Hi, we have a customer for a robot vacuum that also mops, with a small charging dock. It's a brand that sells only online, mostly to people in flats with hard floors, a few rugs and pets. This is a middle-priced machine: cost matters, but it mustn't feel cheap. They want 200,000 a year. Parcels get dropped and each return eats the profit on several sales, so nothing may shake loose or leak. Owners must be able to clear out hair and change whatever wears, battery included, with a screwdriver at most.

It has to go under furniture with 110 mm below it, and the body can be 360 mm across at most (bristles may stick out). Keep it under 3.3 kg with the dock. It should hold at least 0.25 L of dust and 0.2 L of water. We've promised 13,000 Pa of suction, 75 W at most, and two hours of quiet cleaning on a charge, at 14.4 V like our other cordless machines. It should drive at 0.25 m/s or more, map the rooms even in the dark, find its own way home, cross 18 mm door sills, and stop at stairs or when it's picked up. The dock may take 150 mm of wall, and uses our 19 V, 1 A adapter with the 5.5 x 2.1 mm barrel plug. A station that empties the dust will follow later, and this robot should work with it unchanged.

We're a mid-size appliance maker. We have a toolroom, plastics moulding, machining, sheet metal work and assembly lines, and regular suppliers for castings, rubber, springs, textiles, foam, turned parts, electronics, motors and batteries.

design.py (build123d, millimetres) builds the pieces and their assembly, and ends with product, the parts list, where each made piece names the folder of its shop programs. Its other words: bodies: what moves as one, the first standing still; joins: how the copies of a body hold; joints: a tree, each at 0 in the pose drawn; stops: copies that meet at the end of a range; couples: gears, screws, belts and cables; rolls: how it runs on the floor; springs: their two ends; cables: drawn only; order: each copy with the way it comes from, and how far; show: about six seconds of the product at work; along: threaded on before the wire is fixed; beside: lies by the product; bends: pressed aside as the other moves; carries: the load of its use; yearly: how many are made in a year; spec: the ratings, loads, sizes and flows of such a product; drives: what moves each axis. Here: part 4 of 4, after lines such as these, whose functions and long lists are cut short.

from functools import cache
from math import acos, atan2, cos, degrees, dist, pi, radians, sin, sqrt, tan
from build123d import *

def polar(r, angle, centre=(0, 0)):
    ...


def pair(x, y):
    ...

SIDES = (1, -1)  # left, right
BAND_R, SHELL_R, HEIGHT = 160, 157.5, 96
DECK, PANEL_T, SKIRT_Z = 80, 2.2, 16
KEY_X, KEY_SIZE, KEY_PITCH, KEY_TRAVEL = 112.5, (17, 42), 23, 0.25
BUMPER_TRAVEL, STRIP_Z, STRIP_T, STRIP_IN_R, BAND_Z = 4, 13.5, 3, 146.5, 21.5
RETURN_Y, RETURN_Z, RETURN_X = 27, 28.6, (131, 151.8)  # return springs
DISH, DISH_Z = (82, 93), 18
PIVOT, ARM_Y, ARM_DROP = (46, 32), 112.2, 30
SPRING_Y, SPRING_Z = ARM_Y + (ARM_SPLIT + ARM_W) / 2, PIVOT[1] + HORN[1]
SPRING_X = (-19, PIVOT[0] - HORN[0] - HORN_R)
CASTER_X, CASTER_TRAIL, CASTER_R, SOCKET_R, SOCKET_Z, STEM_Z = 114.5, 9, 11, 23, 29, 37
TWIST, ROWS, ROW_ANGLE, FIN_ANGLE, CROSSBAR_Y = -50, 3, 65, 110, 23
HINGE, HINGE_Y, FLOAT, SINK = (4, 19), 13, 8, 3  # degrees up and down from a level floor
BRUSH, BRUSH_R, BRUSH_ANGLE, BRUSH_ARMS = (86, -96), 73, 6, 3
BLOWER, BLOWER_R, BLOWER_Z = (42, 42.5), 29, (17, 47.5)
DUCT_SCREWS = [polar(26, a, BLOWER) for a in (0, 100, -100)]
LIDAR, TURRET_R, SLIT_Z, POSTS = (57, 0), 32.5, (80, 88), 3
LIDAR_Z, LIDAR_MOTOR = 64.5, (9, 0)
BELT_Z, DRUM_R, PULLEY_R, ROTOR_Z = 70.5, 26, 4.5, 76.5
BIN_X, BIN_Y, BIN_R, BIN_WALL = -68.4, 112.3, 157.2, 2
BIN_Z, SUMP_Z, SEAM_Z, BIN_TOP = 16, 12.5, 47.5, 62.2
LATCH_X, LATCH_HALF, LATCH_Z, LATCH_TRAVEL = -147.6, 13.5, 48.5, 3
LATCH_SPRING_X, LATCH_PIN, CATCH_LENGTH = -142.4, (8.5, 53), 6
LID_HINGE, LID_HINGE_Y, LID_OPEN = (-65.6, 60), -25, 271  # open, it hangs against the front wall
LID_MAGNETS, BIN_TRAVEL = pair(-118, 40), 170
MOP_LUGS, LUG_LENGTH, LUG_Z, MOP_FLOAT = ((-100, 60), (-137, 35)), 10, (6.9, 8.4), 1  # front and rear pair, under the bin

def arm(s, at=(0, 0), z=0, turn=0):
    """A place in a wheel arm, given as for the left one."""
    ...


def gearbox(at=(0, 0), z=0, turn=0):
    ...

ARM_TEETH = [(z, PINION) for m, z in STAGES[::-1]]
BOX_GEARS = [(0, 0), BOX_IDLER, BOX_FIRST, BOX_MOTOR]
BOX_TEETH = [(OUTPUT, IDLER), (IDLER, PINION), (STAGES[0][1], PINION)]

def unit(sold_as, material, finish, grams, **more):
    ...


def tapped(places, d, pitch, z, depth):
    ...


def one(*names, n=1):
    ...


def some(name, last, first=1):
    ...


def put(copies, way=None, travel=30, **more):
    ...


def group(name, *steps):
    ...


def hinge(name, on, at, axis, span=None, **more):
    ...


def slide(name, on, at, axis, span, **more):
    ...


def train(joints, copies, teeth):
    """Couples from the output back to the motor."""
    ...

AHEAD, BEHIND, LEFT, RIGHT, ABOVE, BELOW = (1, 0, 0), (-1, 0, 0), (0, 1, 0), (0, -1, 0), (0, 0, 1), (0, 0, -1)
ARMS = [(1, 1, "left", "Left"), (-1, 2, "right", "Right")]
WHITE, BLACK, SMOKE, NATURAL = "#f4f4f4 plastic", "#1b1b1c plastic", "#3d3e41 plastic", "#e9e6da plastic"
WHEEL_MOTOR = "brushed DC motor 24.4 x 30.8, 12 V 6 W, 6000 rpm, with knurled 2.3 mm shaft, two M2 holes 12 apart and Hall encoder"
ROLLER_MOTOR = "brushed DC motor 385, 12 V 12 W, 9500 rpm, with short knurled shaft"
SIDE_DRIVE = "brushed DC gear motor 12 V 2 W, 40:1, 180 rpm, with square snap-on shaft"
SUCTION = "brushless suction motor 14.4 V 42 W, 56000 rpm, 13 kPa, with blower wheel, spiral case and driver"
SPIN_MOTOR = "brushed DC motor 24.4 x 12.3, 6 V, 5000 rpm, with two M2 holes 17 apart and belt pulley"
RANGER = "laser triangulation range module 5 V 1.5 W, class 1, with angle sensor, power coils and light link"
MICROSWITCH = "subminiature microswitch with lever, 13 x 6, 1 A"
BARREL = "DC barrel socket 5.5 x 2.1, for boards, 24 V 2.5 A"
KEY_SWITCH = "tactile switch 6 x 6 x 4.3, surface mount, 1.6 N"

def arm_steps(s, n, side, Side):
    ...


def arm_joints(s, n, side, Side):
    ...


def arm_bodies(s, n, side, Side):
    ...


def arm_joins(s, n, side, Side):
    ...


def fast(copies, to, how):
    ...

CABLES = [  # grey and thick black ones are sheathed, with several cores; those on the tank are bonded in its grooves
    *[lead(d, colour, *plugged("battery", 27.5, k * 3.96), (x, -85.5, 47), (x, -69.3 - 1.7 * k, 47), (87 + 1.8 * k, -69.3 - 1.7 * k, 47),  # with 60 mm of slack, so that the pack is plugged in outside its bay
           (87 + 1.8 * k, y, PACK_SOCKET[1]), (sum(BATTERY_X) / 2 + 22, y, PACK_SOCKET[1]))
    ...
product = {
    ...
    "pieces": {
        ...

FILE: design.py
        **{f"{name} screw": {"bought": "TAPPING 2.2x6.5"} for name in ("Panel", "Turret", "Hatch", "Cover", "Key", "Strip", "Sensor", "Arm", "Pivot", "Gearbox lid", "Gearmotor", "Blower", "Lidar", "Range", "Board", "Contact", "Dock board")},
        "Shell screw": {"bought": "TAPPING 2.9x9.5"}, "Dock screw": {"bought": "TAPPING 2.9x13"}, "Gearbox screw": {"bought": "TAPPING 2.2x16"},
        "Mop screw": {"bought": "TAPPING 2.2x4.5", "material": "stainless steel", "finish": "stainless steel"},
        # The metric screws have a thread-locking patch.
        "Wheel motor screw": {"bought": "ISO7045 M2x4"}, "Lidar motor screw": {"bought": "ISO7045 M2x4"}, "Duct screw": {"bought": "ISO7045 M2x8"}, "Roller motor screw": {"bought": "ISO7045 M2.5x5"},
        "Gear pin": {"bought": "ISO2338 2x16"}, "Gearbox pin": {"bought": "ISO2338 2x10"}, "Caster pin": unit("pin 3 x 30, knurled at both ends", "steel", "zinc steel", 1.6),
        **{name: {"bought": f"ISO2338 2x{length}", "material": "stainless steel", "finish": "stainless steel"} for name, length in (("Lid pin", 36), ("Latch pin", 6))},
        **{f"{name} bearing {part}": {"bought": f"BEARING {size}"} for name, size in (("Axle", 685), ("Roller", 686), ("Lidar", 6804)) for part in ("inner", "outer")},
        **{f"{name} magnet": {"bought": "MAGNET 6x3"} for name in ("Lid", "Tank")}, "Dock foot": {"bought": "FOOT 8x0.8"},
        **{f"Drive bearing {part}": unit("ball bearing 6700-2RS, 10 x 15 x 4", "bearing steel", "steel", grams) for part, grams in (("inner", 0.7), ("outer", 1.1))},
        "Axle bush": unit("sintered bronze bush 4 x 8 x 3, with flange 10 x 0.7", "sintered bronze", "bronze", 0.9),
        "Wheel motor": unit(WHEEL_MOTOR, "steel", "zinc steel", 54, threads=tapped(pair(0, 6), 2, 0.4, 0, 4.5)), "Wheel motor shaft": unit(WHEEL_MOTOR, "steel", "steel", 0.4),
        "Roller motor": unit(ROLLER_MOTOR, "steel", "zinc steel", 75, threads=tapped(pair(0, 8), 2.5, 0.45, 0, 4.5)), "Roller motor shaft": unit(ROLLER_MOTOR, "steel", "steel", 0.4),
        "Side gearmotor": unit(SIDE_DRIVE, "ABS", "grey plastic", 52), "Side gearmotor shaft": unit(SIDE_DRIVE, "acetal (POM)", NATURAL, 1),
        "Blower": unit(SUCTION, "PBT-GF30", BLACK, 115, threads=tapped(DUCT_SCREWS, 2, 0.4, BLOWER_Z[1], 6.5)), "Blower impeller": unit(SUCTION, "PBT-GF30", "grey plastic", 12),
        "Lidar motor": unit(SPIN_MOTOR, "steel", "zinc steel", 21.6, threads=tapped(pair(0, 8.5), 2, 0.4, 0, 4.5)), "Lidar pulley": unit(SPIN_MOTOR, "brass", "brass", 3),
        "Range module": unit(RANGER, "ABS", BLACK, 22), "Range module link": unit(RANGER, "copper", "copper", 5),
        "Lidar belt": unit("round drive belt 2 mm, endless, 200 long", "polyurethane", "black rubber", 0.75, flexible=True),
        "Battery": unit("lithium-ion pack of four 18650 cells, 14.4 V 3200 mAh, with protection board, thermistor and keyed socket", "PVC", "#2a56b8 plastic", 210),
        "Bumper switch": unit(MICROSWITCH, "pbt", BLACK, 0.5), "Bumper lever": unit(MICROSWITCH, "stainless spring steel 301", "stainless steel", 0.1, flexible=True),
        "Drop switch": unit(MICROSWITCH, "pbt", BLACK, 0.5), "Drop lever": unit(MICROSWITCH, "stainless spring steel 301", "stainless steel", 0.1, flexible=True),
        "Key switch": unit(KEY_SWITCH, "pa6", BLACK, 0.25), "Key button": unit(KEY_SWITCH, "pom", "grey plastic", 0.025),
        "Cliff sensor": unit("infrared cliff sensor 3.3 V in a clear case", "PC", "#34343a plastic", 4),
        "Wall sensor": unit("infrared wall distance sensor 3.3 V", "PC", BLACK, 4), "Dock receiver": unit("twin infrared receiver 38 kHz 3.3 V, with a left and a right output", "PC", BLACK, 4),
        "Carpet sensor": unit("ultrasonic carpet sensor 10 mm, 300 kHz, 3.3 V", "aluminium", "black paint", 2), "Speaker": unit("micro loudspeaker 15 x 11, 8 ohm 0.7 W", "steel", "steel", 1.5),
        "Spring pins": unit("spring pin connector, 4 poles, 2 A", "pbt", BLACK, 1), "Contact plate": unit("target for spring pins, 4 poles, 2 A", "pbt", "gold", 0.5),
        "Water pump": unit("micro diaphragm water pump 12 V 1 W with check valve", "pbt", "white plastic", 18),
        "Hose": unit("silicone hose 2.5 x 4, 28 long", "silicone", "white rubber", 0.3, tube=4), "Dip hose": unit("silicone hose 2.5 x 4, 27 long", "silicone", "white rubber", 0.3, tube=4),
        "Drip hose": unit("silicone hose 2.5 x 4, 10 long", "silicone", "white rubber", 0.1, tube=4),
        "Strainer": unit("suction strainer for 2.5 mm hose", "stainless steel", "stainless steel", 2),
        "HEPA filter": unit("pleated HEPA filter H11 with mesh, in a foam rim, 102 x 32 x 7, with pull tab", "foam", "white foam", 9),
        "Bristle row": unit("strip of nylon bristle tufts, 128 long", "PA6", "#18181a plastic", 2, flexible=True), "Bristle tuft": unit("nylon bristle tuft, 60 long", "PA6", "#8d8d8d plastic", 0.6, flexible=True),
        "Light guide": unit("acrylic light guide 2 x 70", "acrylic (PMMA)", "clear", 0.26),
        "Dock socket": unit(BARREL, "pbt", BLACK, 1.23), "Dock socket metal": unit(BARREL, "brass, nickel-plated", "nickel", 0.42),
    },
    "bodies": {
        "body": ["Chassis-1"],
        **arm_bodies(*ARMS[0]), **arm_bodies(*ARMS[1]),
        "bumper": [*one("Bumper", "Bumper strip", "Side window", "Nose window"), *some("Strip screw", 8)],
        "keys": ["Key cap-1", *some("Key button", 2)],
        "caster": one("Caster fork", "Caster pin", "Caster stem"), "caster roller": ["Caster roller-1"],
        "roller housing": [*one("Roller housing", "Roller gearbox", "Gearbox lid", "Roller motor", "Gearbox lid screw", "End cap", "Roller guard", "Squeegee"),
                           *some("Roller motor screw", 2), *some("Gearbox pin", 2), *some("Gearbox screw", 2), *one("Drive bearing outer", "Roller bearing outer")],
        "roller": [*one("Roller tube", "Roller sleeve", "Drive plug", "Idle plug", "Roller gear"), *some("Bristle row", ROWS), *some("Felt ring", 2), *one("Drive bearing inner", "Roller bearing inner")],
        "roller idler": ["Idler gear-1"], "roller first gear": ["First gear-3"], "roller rotor": ["Roller motor shaft-1", "Pinion-3"],
        "side brush": [*one("Side gearmotor shaft", "Brush hub"), *some("Bristle tuft", BRUSH_ARMS)],
        "impeller": ["Blower impeller-1"],
        "lidar": [*one("Lidar rotor", "Lidar hood", "Range module", "Lidar bearing outer"), *some("Range screw", 2)], "lidar rotor": ["Lidar pulley-1"],
        "bin": [*one("Bin", "Tank top", "Emptying port", "Port flap", "Inlet flap", "Lid pin", "Latch spring", "Fill plug", "Contact plate", "Water pump", "Pump cap", "Hose", "Dip hose", "Drip hose", "Strainer"),
                *some("Latch pin", 2), *some("Contact band", 2), *some("Contact strip", 2), *some("Tank magnet", 2), *one("Lid seal", "Filter seal")],
        "mop": [*one("Mop carrier", "Mop pad"), *some("Mop spring", 2), *some("Mop screw", 2)],
        "latch": ["Latch-1"], "bin lid": [*one("Bin lid", "HEPA filter"), *some("Lid magnet", 2)],
    },
    "joins": [
        *arm_joins(*ARMS[0]), *arm_joins(*ARMS[1]),
        *fast(some("Cliff sensor", 5), "Chassis-1", "snap"), *fast([*some("Charging pad", 2), *some("Bumper switch", 2)], "Chassis-1", "press"),
        *fast(one("Spring pins", "Carpet sensor"), "Chassis-1", "glue"),
        *fast([*some("Outlet seal", 2), *one("Speaker", "Inlet seal", "Suction boot", "Blower pad", "Battery pad")], "Chassis-1", "glue"),  # self-adhesive, all but the boot
        *fast(one("Side window", "Nose window"), "Bumper-1", "glue"), *fast(some("Key switch", 2), "Key board-1", "solder"),
        *fast(one("Caster pin", "Caster stem"), "Caster fork-1", "press"),
        ["Drive bearing outer-1", "Roller gearbox-1", "press"], ["Pinion-3", "Roller motor shaft-1", "press"],
        ["Drive bearing inner-1", "Roller gear-1", "press"], ["Roller bearing inner-1", "Idle plug-1", "press"], ["Roller bearing outer-1", "End cap-1", "press"],
        *fast(one("Roller sleeve", "Drive plug", "Idle plug"), "Roller tube-1", "glue"),
        *fast(some("Bristle row", ROWS), "Roller sleeve-1", "glue"),
        ["Felt ring-1", "Drive plug-1", "glue"], ["Felt ring-2", "Idle plug-1", "glue"],
        ["Roller guard-1", "Roller housing-1", "snap"], ["Brush hub-1", "Side gearmotor shaft-1", "snap"],
        ["Squeegee-1", "Roller guard-1", "glue"],
        *fast(some("Bristle tuft", BRUSH_ARMS), "Brush hub-1", "glue"),
        *fast(one("Blower seal", "Muffler"), "Blower-1", "glue"), ["Duct cover-1", "Duct-1", "weld"],
        *fast(one("Lidar bearing inner", "Range module link"), "Lidar base-1", "glue"), *fast(one("Lidar bearing outer", "Lidar hood"), "Lidar rotor-1", "glue"),
        *fast(one("Tank top", "Emptying port"), "Bin-1", "weld"),  # the top by ultrasound, which melts down an energy director 0.4 high along every wall; the port by solvent
        ["Inlet flap-1", "Bin-1", "glue"], ["Port flap-1", "Emptying port-1", "glue"],  # along their top edges only: the air bends them open
        *fast(one("Fill plug", "Pump cap", "Hose", "Dip hose"), "Tank top-1", "press"), *fast(some("Lid magnet", 2), "Bin lid-1", "glue"),
        *fast([*one("Lid pin", "Contact plate", "Lid seal", "Filter seal"), *some("Latch pin", 2), *some("Contact band", 2), *some("Tank magnet", 2)], "Tank top-1", "glue"),
        *[[f"Contact strip-{n}", f"Contact band-{n}", "glue"] for n in (1, 2)], ["HEPA filter-1", "Bin lid-1", "press"],
        ["Water pump-1", "Bin-1", "press"], *fast(one("Hose", "Drip hose"), "Water pump-1", "press"), ["Strainer-1", "Dip hose-1", "press"],
        ["Mop pad-1", "Mop carrier-1", "glue"],  # on self-adhesive hook tape
        *fast(["Dock body-1", *some("Light guide", 2)], "Dock cap-1", "glue"), ["Dock socket-1", "Dock board-1", "solder"], *fast(some("Dock foot", 4), "Dock base-1", "glue"),
    ],
    "joints": [
        *arm_joints(*ARMS[0]), *arm_joints(*ARMS[1]),
        slide("bumper", "body", (SHELL_R, 0, RETURN_Z), BEHIND, [0, BUMPER_TRAVEL]),  # it also floats sideways, within BUMPER_PLAY
        slide("keys", "body", (KEY_X, 0, DECK), BELOW, [0, KEY_TRAVEL], holds_by=["Key button-1", "Key switch-1"]),
        hinge("caster", "body", (CASTER_X, 0, SOCKET_Z), ABOVE), hinge("caster roller", "caster", (CASTER_X - CASTER_TRAIL, 0, CASTER_R), LEFT),
        hinge("roller housing", "body", (HINGE[0], 0, HINGE[1]), LEFT, [-SINK, FLOAT], holds_by="load", lifted=True),  # it rides on the floor, on its bristles and squeegee
        *[hinge(name, "roller housing", gearbox(centre).position, LEFT) for name, centre in zip(("roller", "roller idler", "roller first gear", "roller rotor"), BOX_GEARS)],
        hinge("side brush", "body", (*BRUSH, DISH_Z), ABOVE), hinge("impeller", "body", (*BLOWER, BLOWER_Z[1]), ABOVE),
        hinge("lidar", "body", (*LIDAR, BELT_Z), ABOVE), hinge("lidar rotor", "body", (*LIDAR_MOTOR, BELT_Z), ABOVE),
        slide("bin", "body", (BIN_X, 0, SEAM_Z), BEHIND, [0, BIN_TRAVEL], comes_out=True, after={"latch": LATCH_TRAVEL}),
        slide("mop", "bin", (MOP_LUGS[0][0], 0, LUG_Z[1]), ABOVE, [-MOP_FLOAT, MOP_FLOAT], holds_by="load", lifted=True),  # its springs press it on the floor
        slide("latch", "bin", (LATCH_X, 0, LATCH_Z), BELOW, [0, LATCH_TRAVEL]),
        # Two pairs of magnets keep the lid shut on its seal; it is opened with the rear unit in the hand
        hinge("bin lid", "bin", (LID_HINGE[0], LID_HINGE_Y, LID_HINGE[1]), LEFT, [0, LID_OPEN], after={"latch": LATCH_TRAVEL, "bin": BIN_TRAVEL}, holds_by="hand", lifted=True),
    ],
    "couples": [
        *[couple for s, n, side, Side in ARMS for couple in train([f"{side} {name}" for name in ("wheel", "second gear", "first gear", "rotor")], one("Axle gear", "Second gear", "First gear", "Pinion", n=n), ARM_TEETH)],
        *train(["roller", "roller idler", "roller first gear", "roller rotor"], ["Roller gear-1", "Idler gear-1", "First gear-3", "Pinion-3"], BOX_TEETH),
        {"follows": "lidar rotor", "drive": "lidar", "between": ["Lidar pulley-1", "Lidar rotor-1"], "belt": "Lidar belt-1"},
    ],
    "drives": [
        *[{"joint": f"{side} wheel", "by": one("Wheel motor", "Wheel motor shaft", n=n), "rated": 0.18, "peak": 0.5, "speed": 560} for s, n, side, Side in ARMS],
        {"joint": "roller", "by": one("Roller motor", "Roller motor shaft"), "rated": 0.055, "peak": 0.15, "speed": 6000},
        {"joint": "side brush", "by": one("Side gearmotor", "Side gearmotor shaft"), "rated": 0.03, "peak": 0.08, "speed": 1080},
        {"joint": "lidar", "by": one("Lidar motor", "Lidar pulley"), "rated": 0.0027, "peak": 0.012, "speed": 2160},
        {"joint": "impeller", "by": one("Blower", "Blower impeller"), "rated": 0.005, "peak": 0.012, "speed": 336000},
    ],
    "stops": [
        *[{"joint": f"{side} arm", "at": at, "between": [f"{Side} arm lid-1", "Chassis-1"]} for s, n, side, Side in ARMS for at in (0, ARM_DROP)],
        *[{"joint": "bumper", "at": at, "between": ["Bumper strip-1", "Chassis-1"]} for at in (0, BUMPER_TRAVEL)],
        *[{"joint": "roller housing", "at": at, "between": ["Roller housing-1", copy]} for at, copy in ((-SINK, "Chassis-1"), (FLOAT, "Upper frame-1"))],
        *[{"joint": "mop", "at": s * MOP_FLOAT, "between": ["Mop carrier-1", "Bin-1"]} for s in SIDES],
        {"joint": "latch", "at": 0, "between": ["Latch-1", "Latch pin-1"]}, {"joint": "latch", "at": LATCH_TRAVEL, "between": ["Latch-1", "Tank top-1"]},
    ],
    "springs": [
        *[{"copy": f"Wheel spring-{n}", "from": ["body", [SPRING_X[0], s * SPRING_Y, SPRING_Z]], "to": [f"{side} arm", [SPRING_X[1], s * SPRING_Y, SPRING_Z]]} for s, n, side, Side in ARMS],
        *[{"copy": f"Bumper spring-{n}", "from": ["body", [RETURN_X[0] + 0.2, s * RETURN_Y, RETURN_Z]], "to": ["bumper", [RETURN_X[1], s * RETURN_Y, RETURN_Z]]} for s, n, side, Side in ARMS],
        {"copy": "Latch spring-1", "from": ["bin", [LATCH_SPRING_X, 0, LATCH_Z - LATCH_TRAVEL]], "to": ["latch", [LATCH_SPRING_X, 0, BIN_TOP - 2.2]]},
    ],
    "bends": [*[[f"Bumper lever-{n}", "Bumper-1"] for n in (1, 2)], *[[tuft, "Dock base-1"] for tuft in some("Bristle tuft", BRUSH_ARMS)],
              *[[spring, "Bin-1"] for spring in some("Mop spring", 2)], *[["Suction boot-1", copy] for copy in one("Roller housing", "Roller guard")]],
    "rolls": {"along": list(AHEAD), "wheels": [["left wheel", "Tyre-1"], ["right wheel", "Tyre-2"], ["caster roller", "Caster roller-1"]]},
    "beside": ["Dock base-1"],
    "carries": [{"on": ["Bin-1"], "newtons": 3.5}],  # water and dust
    # Rails: 14.4 V from the pack, fused at 8 A, through the main switch Q7; 5 V 2 A from the step-down converter U2, which the dock also feeds; 3.3 V 0.8 A from the regulator U3.
    # 19 V 1 A from the dock, through the pads (J2) or the rear strips (J9) and a diode each, to the charger U8: 0.8 A, then 16.8 V, with or without the controllers.
    # 14.4 V: wheels on H-bridges U6 and U7 (1.6 A each, J3 and J4, with the Hall encoders and drop switches); roller on Q1 with a shunt (2 A, J5); side brush on Q3 with a shunt and a resettable fuse (0.4 A, J6);
    # pump on the high-side switch Q2 with a resettable fuse (0.1 A, J9 and the spring pins); blower with its own driver (2.9 A, J7). 5 V, switched by Q10: lidar (0.3 A) and its motor on Q4 (J8).
    # 3.3 V: cliff and carpet sensors and bumper switches (J10 to J12, and J17 for the rear cliff sensors), keys (J13), speaker on U5 (J14), wall sensor (J15), dock receiver (J16). In the dock, 5 V for the beacon (its J3).
    # The power key closes Q7, and the motion controller U9 holds it: a second press, a flat pack or its watchdog cuts all drives. Drop and cliff sensors stop them; no axis has a brake.
    "cables": CABLES,
    # Gears, pins and journals in the wheel arms and the roller gearbox get a PAO grease with PTFE, safe on PC-ABS, before the lids go on
    "order": [
        *arm_steps(*ARMS[0]), *arm_steps(*ARMS[1]),
        group("caster", put("Caster fork-1"), put("Caster roller-1", BELOW), put("Caster pin-1", LEFT, 40)),
        group("end cap", put("End cap-1"), put(one("Roller bearing inner", "Roller bearing outer"), RIGHT, 15)),
        group("roller", put("Roller tube-1"), put("Roller sleeve-1", LEFT, 140), put("Drive plug-1", RIGHT), put("Idle plug-1", LEFT), put("Felt ring-1", RIGHT), put("Felt ring-2", LEFT),
              *[put(f"Bristle row-{k + 1}", (x, 0, z), 20) for k in range(ROWS) for x, z in [polar(1, ROW_ANGLE + TWIST / 2 + 360 / ROWS * k)]], put("@end cap", LEFT)),
        group("gearbox", put("Roller gearbox-1"), put(one("Roller motor", "Roller motor shaft"), LEFT), put(some("Roller motor screw", 2), RIGHT), put("Pinion-3", RIGHT), put(some("Gearbox pin", 2), RIGHT),
              put(one("Drive bearing inner", "Drive bearing outer"), RIGHT), put("First gear-3", RIGHT), put("Idler gear-1", RIGHT), put("Roller gear-1", RIGHT), put("Gearbox lid-1", RIGHT), put("Gearbox lid screw-1", RIGHT)),
        group("roller module", put("Roller housing-1"), put("@roller", BELOW, 45), put("@gearbox", RIGHT, 60), put(some("Gearbox screw", 2), RIGHT), put("Suction boot-1", BEHIND, 15)),
        group("guard", put("Roller guard-1"), put("Squeegee-1", BELOW, 10)),
        group("side brush", put("Brush hub-1"), put(some("Bristle tuft", BRUSH_ARMS), ABOVE, 15)),
        group("blower", put(one("Blower", "Blower impeller")), put("Blower seal-1", ABOVE, 10), put("Muffler-1", BEHIND, 15)),
        group("duct", put("Duct-1"), put("Duct cover-1", ABOVE, 10)),
        group("lidar head", put("Lidar rotor-1"), put("Range module-1", ABOVE), put(some("Range screw", 2), ABOVE), put("Lidar hood-1", ABOVE), put(one("Lidar bearing inner", "Lidar bearing outer"), BELOW, 15)),
        group("lidar", put("Lidar base-1"), put("Range module link-1", ABOVE, 15), put(one("Lidar motor", "Lidar pulley"), BELOW, 15), put(some("Lidar motor screw", 2), ABOVE, 15),
              put("@lidar head", ABOVE, 15), put("Lidar belt-1", in_place="wound")),
        group("key board", put("Key board-1"), *[put(one("Key switch", "Key button", n=n), ABOVE, 10) for n in (1, 2)]),
        group("top", put("Upper frame-1"), put("Turret cap-1", ABOVE), put(some("Turret screw", 4), ABOVE), put("@key board", BELOW, 70), put(some("Key screw", 2), BELOW, 70), put("Key cap-1", ABOVE, 15),
              put("Top panel-1", ABOVE), put(some("Panel screw", 6), BELOW, 70), put("@lidar", BELOW, 90), put(some("Lidar screw", 3), BELOW, 70),
              put(one("Wall sensor", "Dock receiver"), BELOW, 60), put(some("Sensor screw", 2), BELOW, 60)),
        group("bumper", put("Bumper-1"), put("Side window-1", LEFT, 15), put("Nose window-1", BEHIND, 15)),
        group("pump", put("Water pump-1"), put("Drip hose-1", BELOW, 15)),
        group("lid", put("Bin lid-1"), put(["HEPA filter-1", *some("Lid magnet", 2)], BELOW, 15)),
        group("tank top", put("Tank top-1"), put(["Lid seal-1", *some("Tank magnet", 2)], ABOVE, 10), put("Filter seal-1", path=[[-5, 0, 0], [0, 0, 20]]), put("Contact plate-1", AHEAD, 10),
              put("Dip hose-1", BELOW, 15), put("Strainer-1", BELOW, 15)),
        group("mop", put("Mop carrier-1"), put(some("Mop spring", 2), ABOVE, 10), put(some("Mop screw", 2), ABOVE, 10), put("Mop pad-1", BELOW, 10)),
        group("rear unit", put("Bin-1"), put("Emptying port-1", BEHIND), put("Port flap-1", BEHIND), put("Inlet flap-1", ABOVE, 35), put("@tank top", ABOVE, 45),
              put("@pump", ABOVE, 60), put("Hose-1", ABOVE, 20), put("Pump cap-1", ABOVE, 10), put("Latch spring-1", ABOVE), put("Latch-1", ABOVE), put(some("Latch pin", 2), path=[[24, 0, 0], [0, 0, 20]]),
              put(some("Contact band", 2), BEHIND, 15), put(some("Contact strip", 2), BEHIND, 15), put("@lid", ABOVE), put("Lid pin-1", RIGHT, 45), put("Fill plug-1", ABOVE, 10), put("@mop", path=[[LUG_LENGTH + 1, 0, 0], [0, 0, -15]])),
        group("dock board", put("Dock board-1"), put(one("Dock socket", "Dock socket metal"), ABOVE, 10)),
        group("dock cap", put("Dock cap-1"), put(some("Light guide", 2), BELOW, 10)),
        group("dock", put("Dock base-1"), put(some("Dock foot", 4), BELOW, 5), put("@dock board", ABOVE, 45), put(some("Dock board screw", 2), ABOVE, 45), put(some("Dock contact", 2), ABOVE, 15),
              put(some("Contact screw", 2), ABOVE, 15), put("Beacon baffle-1", ABOVE, 15), put("Beacon board-1", ABOVE, 25), put("Dock body-1", ABOVE, 80), put(some("Dock screw", 2), BELOW, 50), put("@dock cap", ABOVE, 75)),

        group("robot", put("Chassis-1"),
              put([*some("Cliff sensor", 5), "Carpet sensor-1"], ABOVE, 60), put(some("Charging pad", 2), BELOW, 20), put("Spring pins-1", BEHIND, 100),
              put(["Inlet seal-1", "Outlet seal-2"], BEHIND, 100), put("Blower pad-1", ABOVE, 60),
              *[put(one("Bumper switch", "Bumper lever", n=n), ABOVE, 50) for n in (1, 2)],
              put("@caster", BELOW, 35), put("Caster stem-1", ABOVE, 50),
              put(one("Side gearmotor", "Side gearmotor shaft"), ABOVE, 65), put(some("Gearmotor screw", 2), ABOVE, 50),
              put("Speaker-1", ABOVE, 60), *[put(f"@{side} arm", BELOW, 75, turn={"at": list(arm(s).position), "axis": list(RIGHT), "angle": 12}) for s, n, side, Side in ARMS],
              put(one("Left wheel cover", "Right wheel cover"), BELOW, 35), put(some("Cover screw", 6), BELOW, 35),
              put(some("Wheel spring", 2), ABOVE, 20), *[put(one("Drop switch", "Drop lever", n=n), ABOVE, 25) for n in (1, 2)],
              put("@roller module", ABOVE, 75), put(some("Pivot cap", 2), ABOVE, 60), put(some("Pivot screw", 2), ABOVE, 60), put("Outlet seal-1", ABOVE),
              put("@blower", ABOVE, 60), put(some("Blower screw", 3), ABOVE, 60), put("@duct", ABOVE), put(some("Duct screw", 3), ABOVE),
              put("Main board-1", ABOVE), put(some("Board screw", 4), ABOVE), put(some("Bumper spring", 2), ABOVE, 50),
              put("@top", ABOVE, 70), put(some("Shell screw", 8), BELOW, 50),
              put("@bumper", AHEAD, 190), put("Bumper strip-1", BELOW), put(some("Strip screw", 8), BELOW),
              put("Battery pad-1", BELOW, 55), put("Battery-1", BELOW, 55), put("Battery hatch-1", BELOW, 20), put(some("Hatch screw", 4), BELOW, 25),
              put("@guard", BELOW), put("@side brush", BELOW, 20)),
        put("@rear unit"), put("@robot", AHEAD, 120, aside={"Latch-1": [0, 0, -LATCH_TRAVEL]}), put("@dock", path=[[0, 0, -20], [110, 0, 0]]),  # the robot is set down on its dock
    ],
    "show": [
        {"move": {"roll": -260, "lidar": 360, "impeller": 360}, "seconds": 1, "steady": True},
        {"move": {"roll": -90, "lidar": 720, "impeller": 720, "roller": 720, "side brush": 360}, "seconds": 1.2, "steady": True},
        {"move": {"bumper": BUMPER_TRAVEL, "roller housing": FLOAT, "mop": MOP_FLOAT, "lidar": 900, "side brush": 540, "roller": 1080}, "seconds": 0.4},
        {"move": {"bumper": 0, "roller housing": 0, "mop": 0, "lidar": 1080, "side brush": 720, "roller": 1440}, "seconds": 0.4},
        {"move": {"latch": LATCH_TRAVEL}, "seconds": 0.3}, {"move": {"bin": BIN_TRAVEL}, "seconds": 0.8}, {"move": {"bin lid": 140}, "seconds": 0.7},
    ],
    "spec": {"grams": 2900, "size": [None, None, HEIGHT], "volts": 14.4, "watts": 75, "run_hours": 2,
             "flows": [{"of": "air", "bar": 0.13, "in": [-85, 40, 55], "out": [BLOWER[0] - 28, BLOWER[1] + 17, 39], "bore": 4}]},  # from behind the filter to the blower's outlet
}
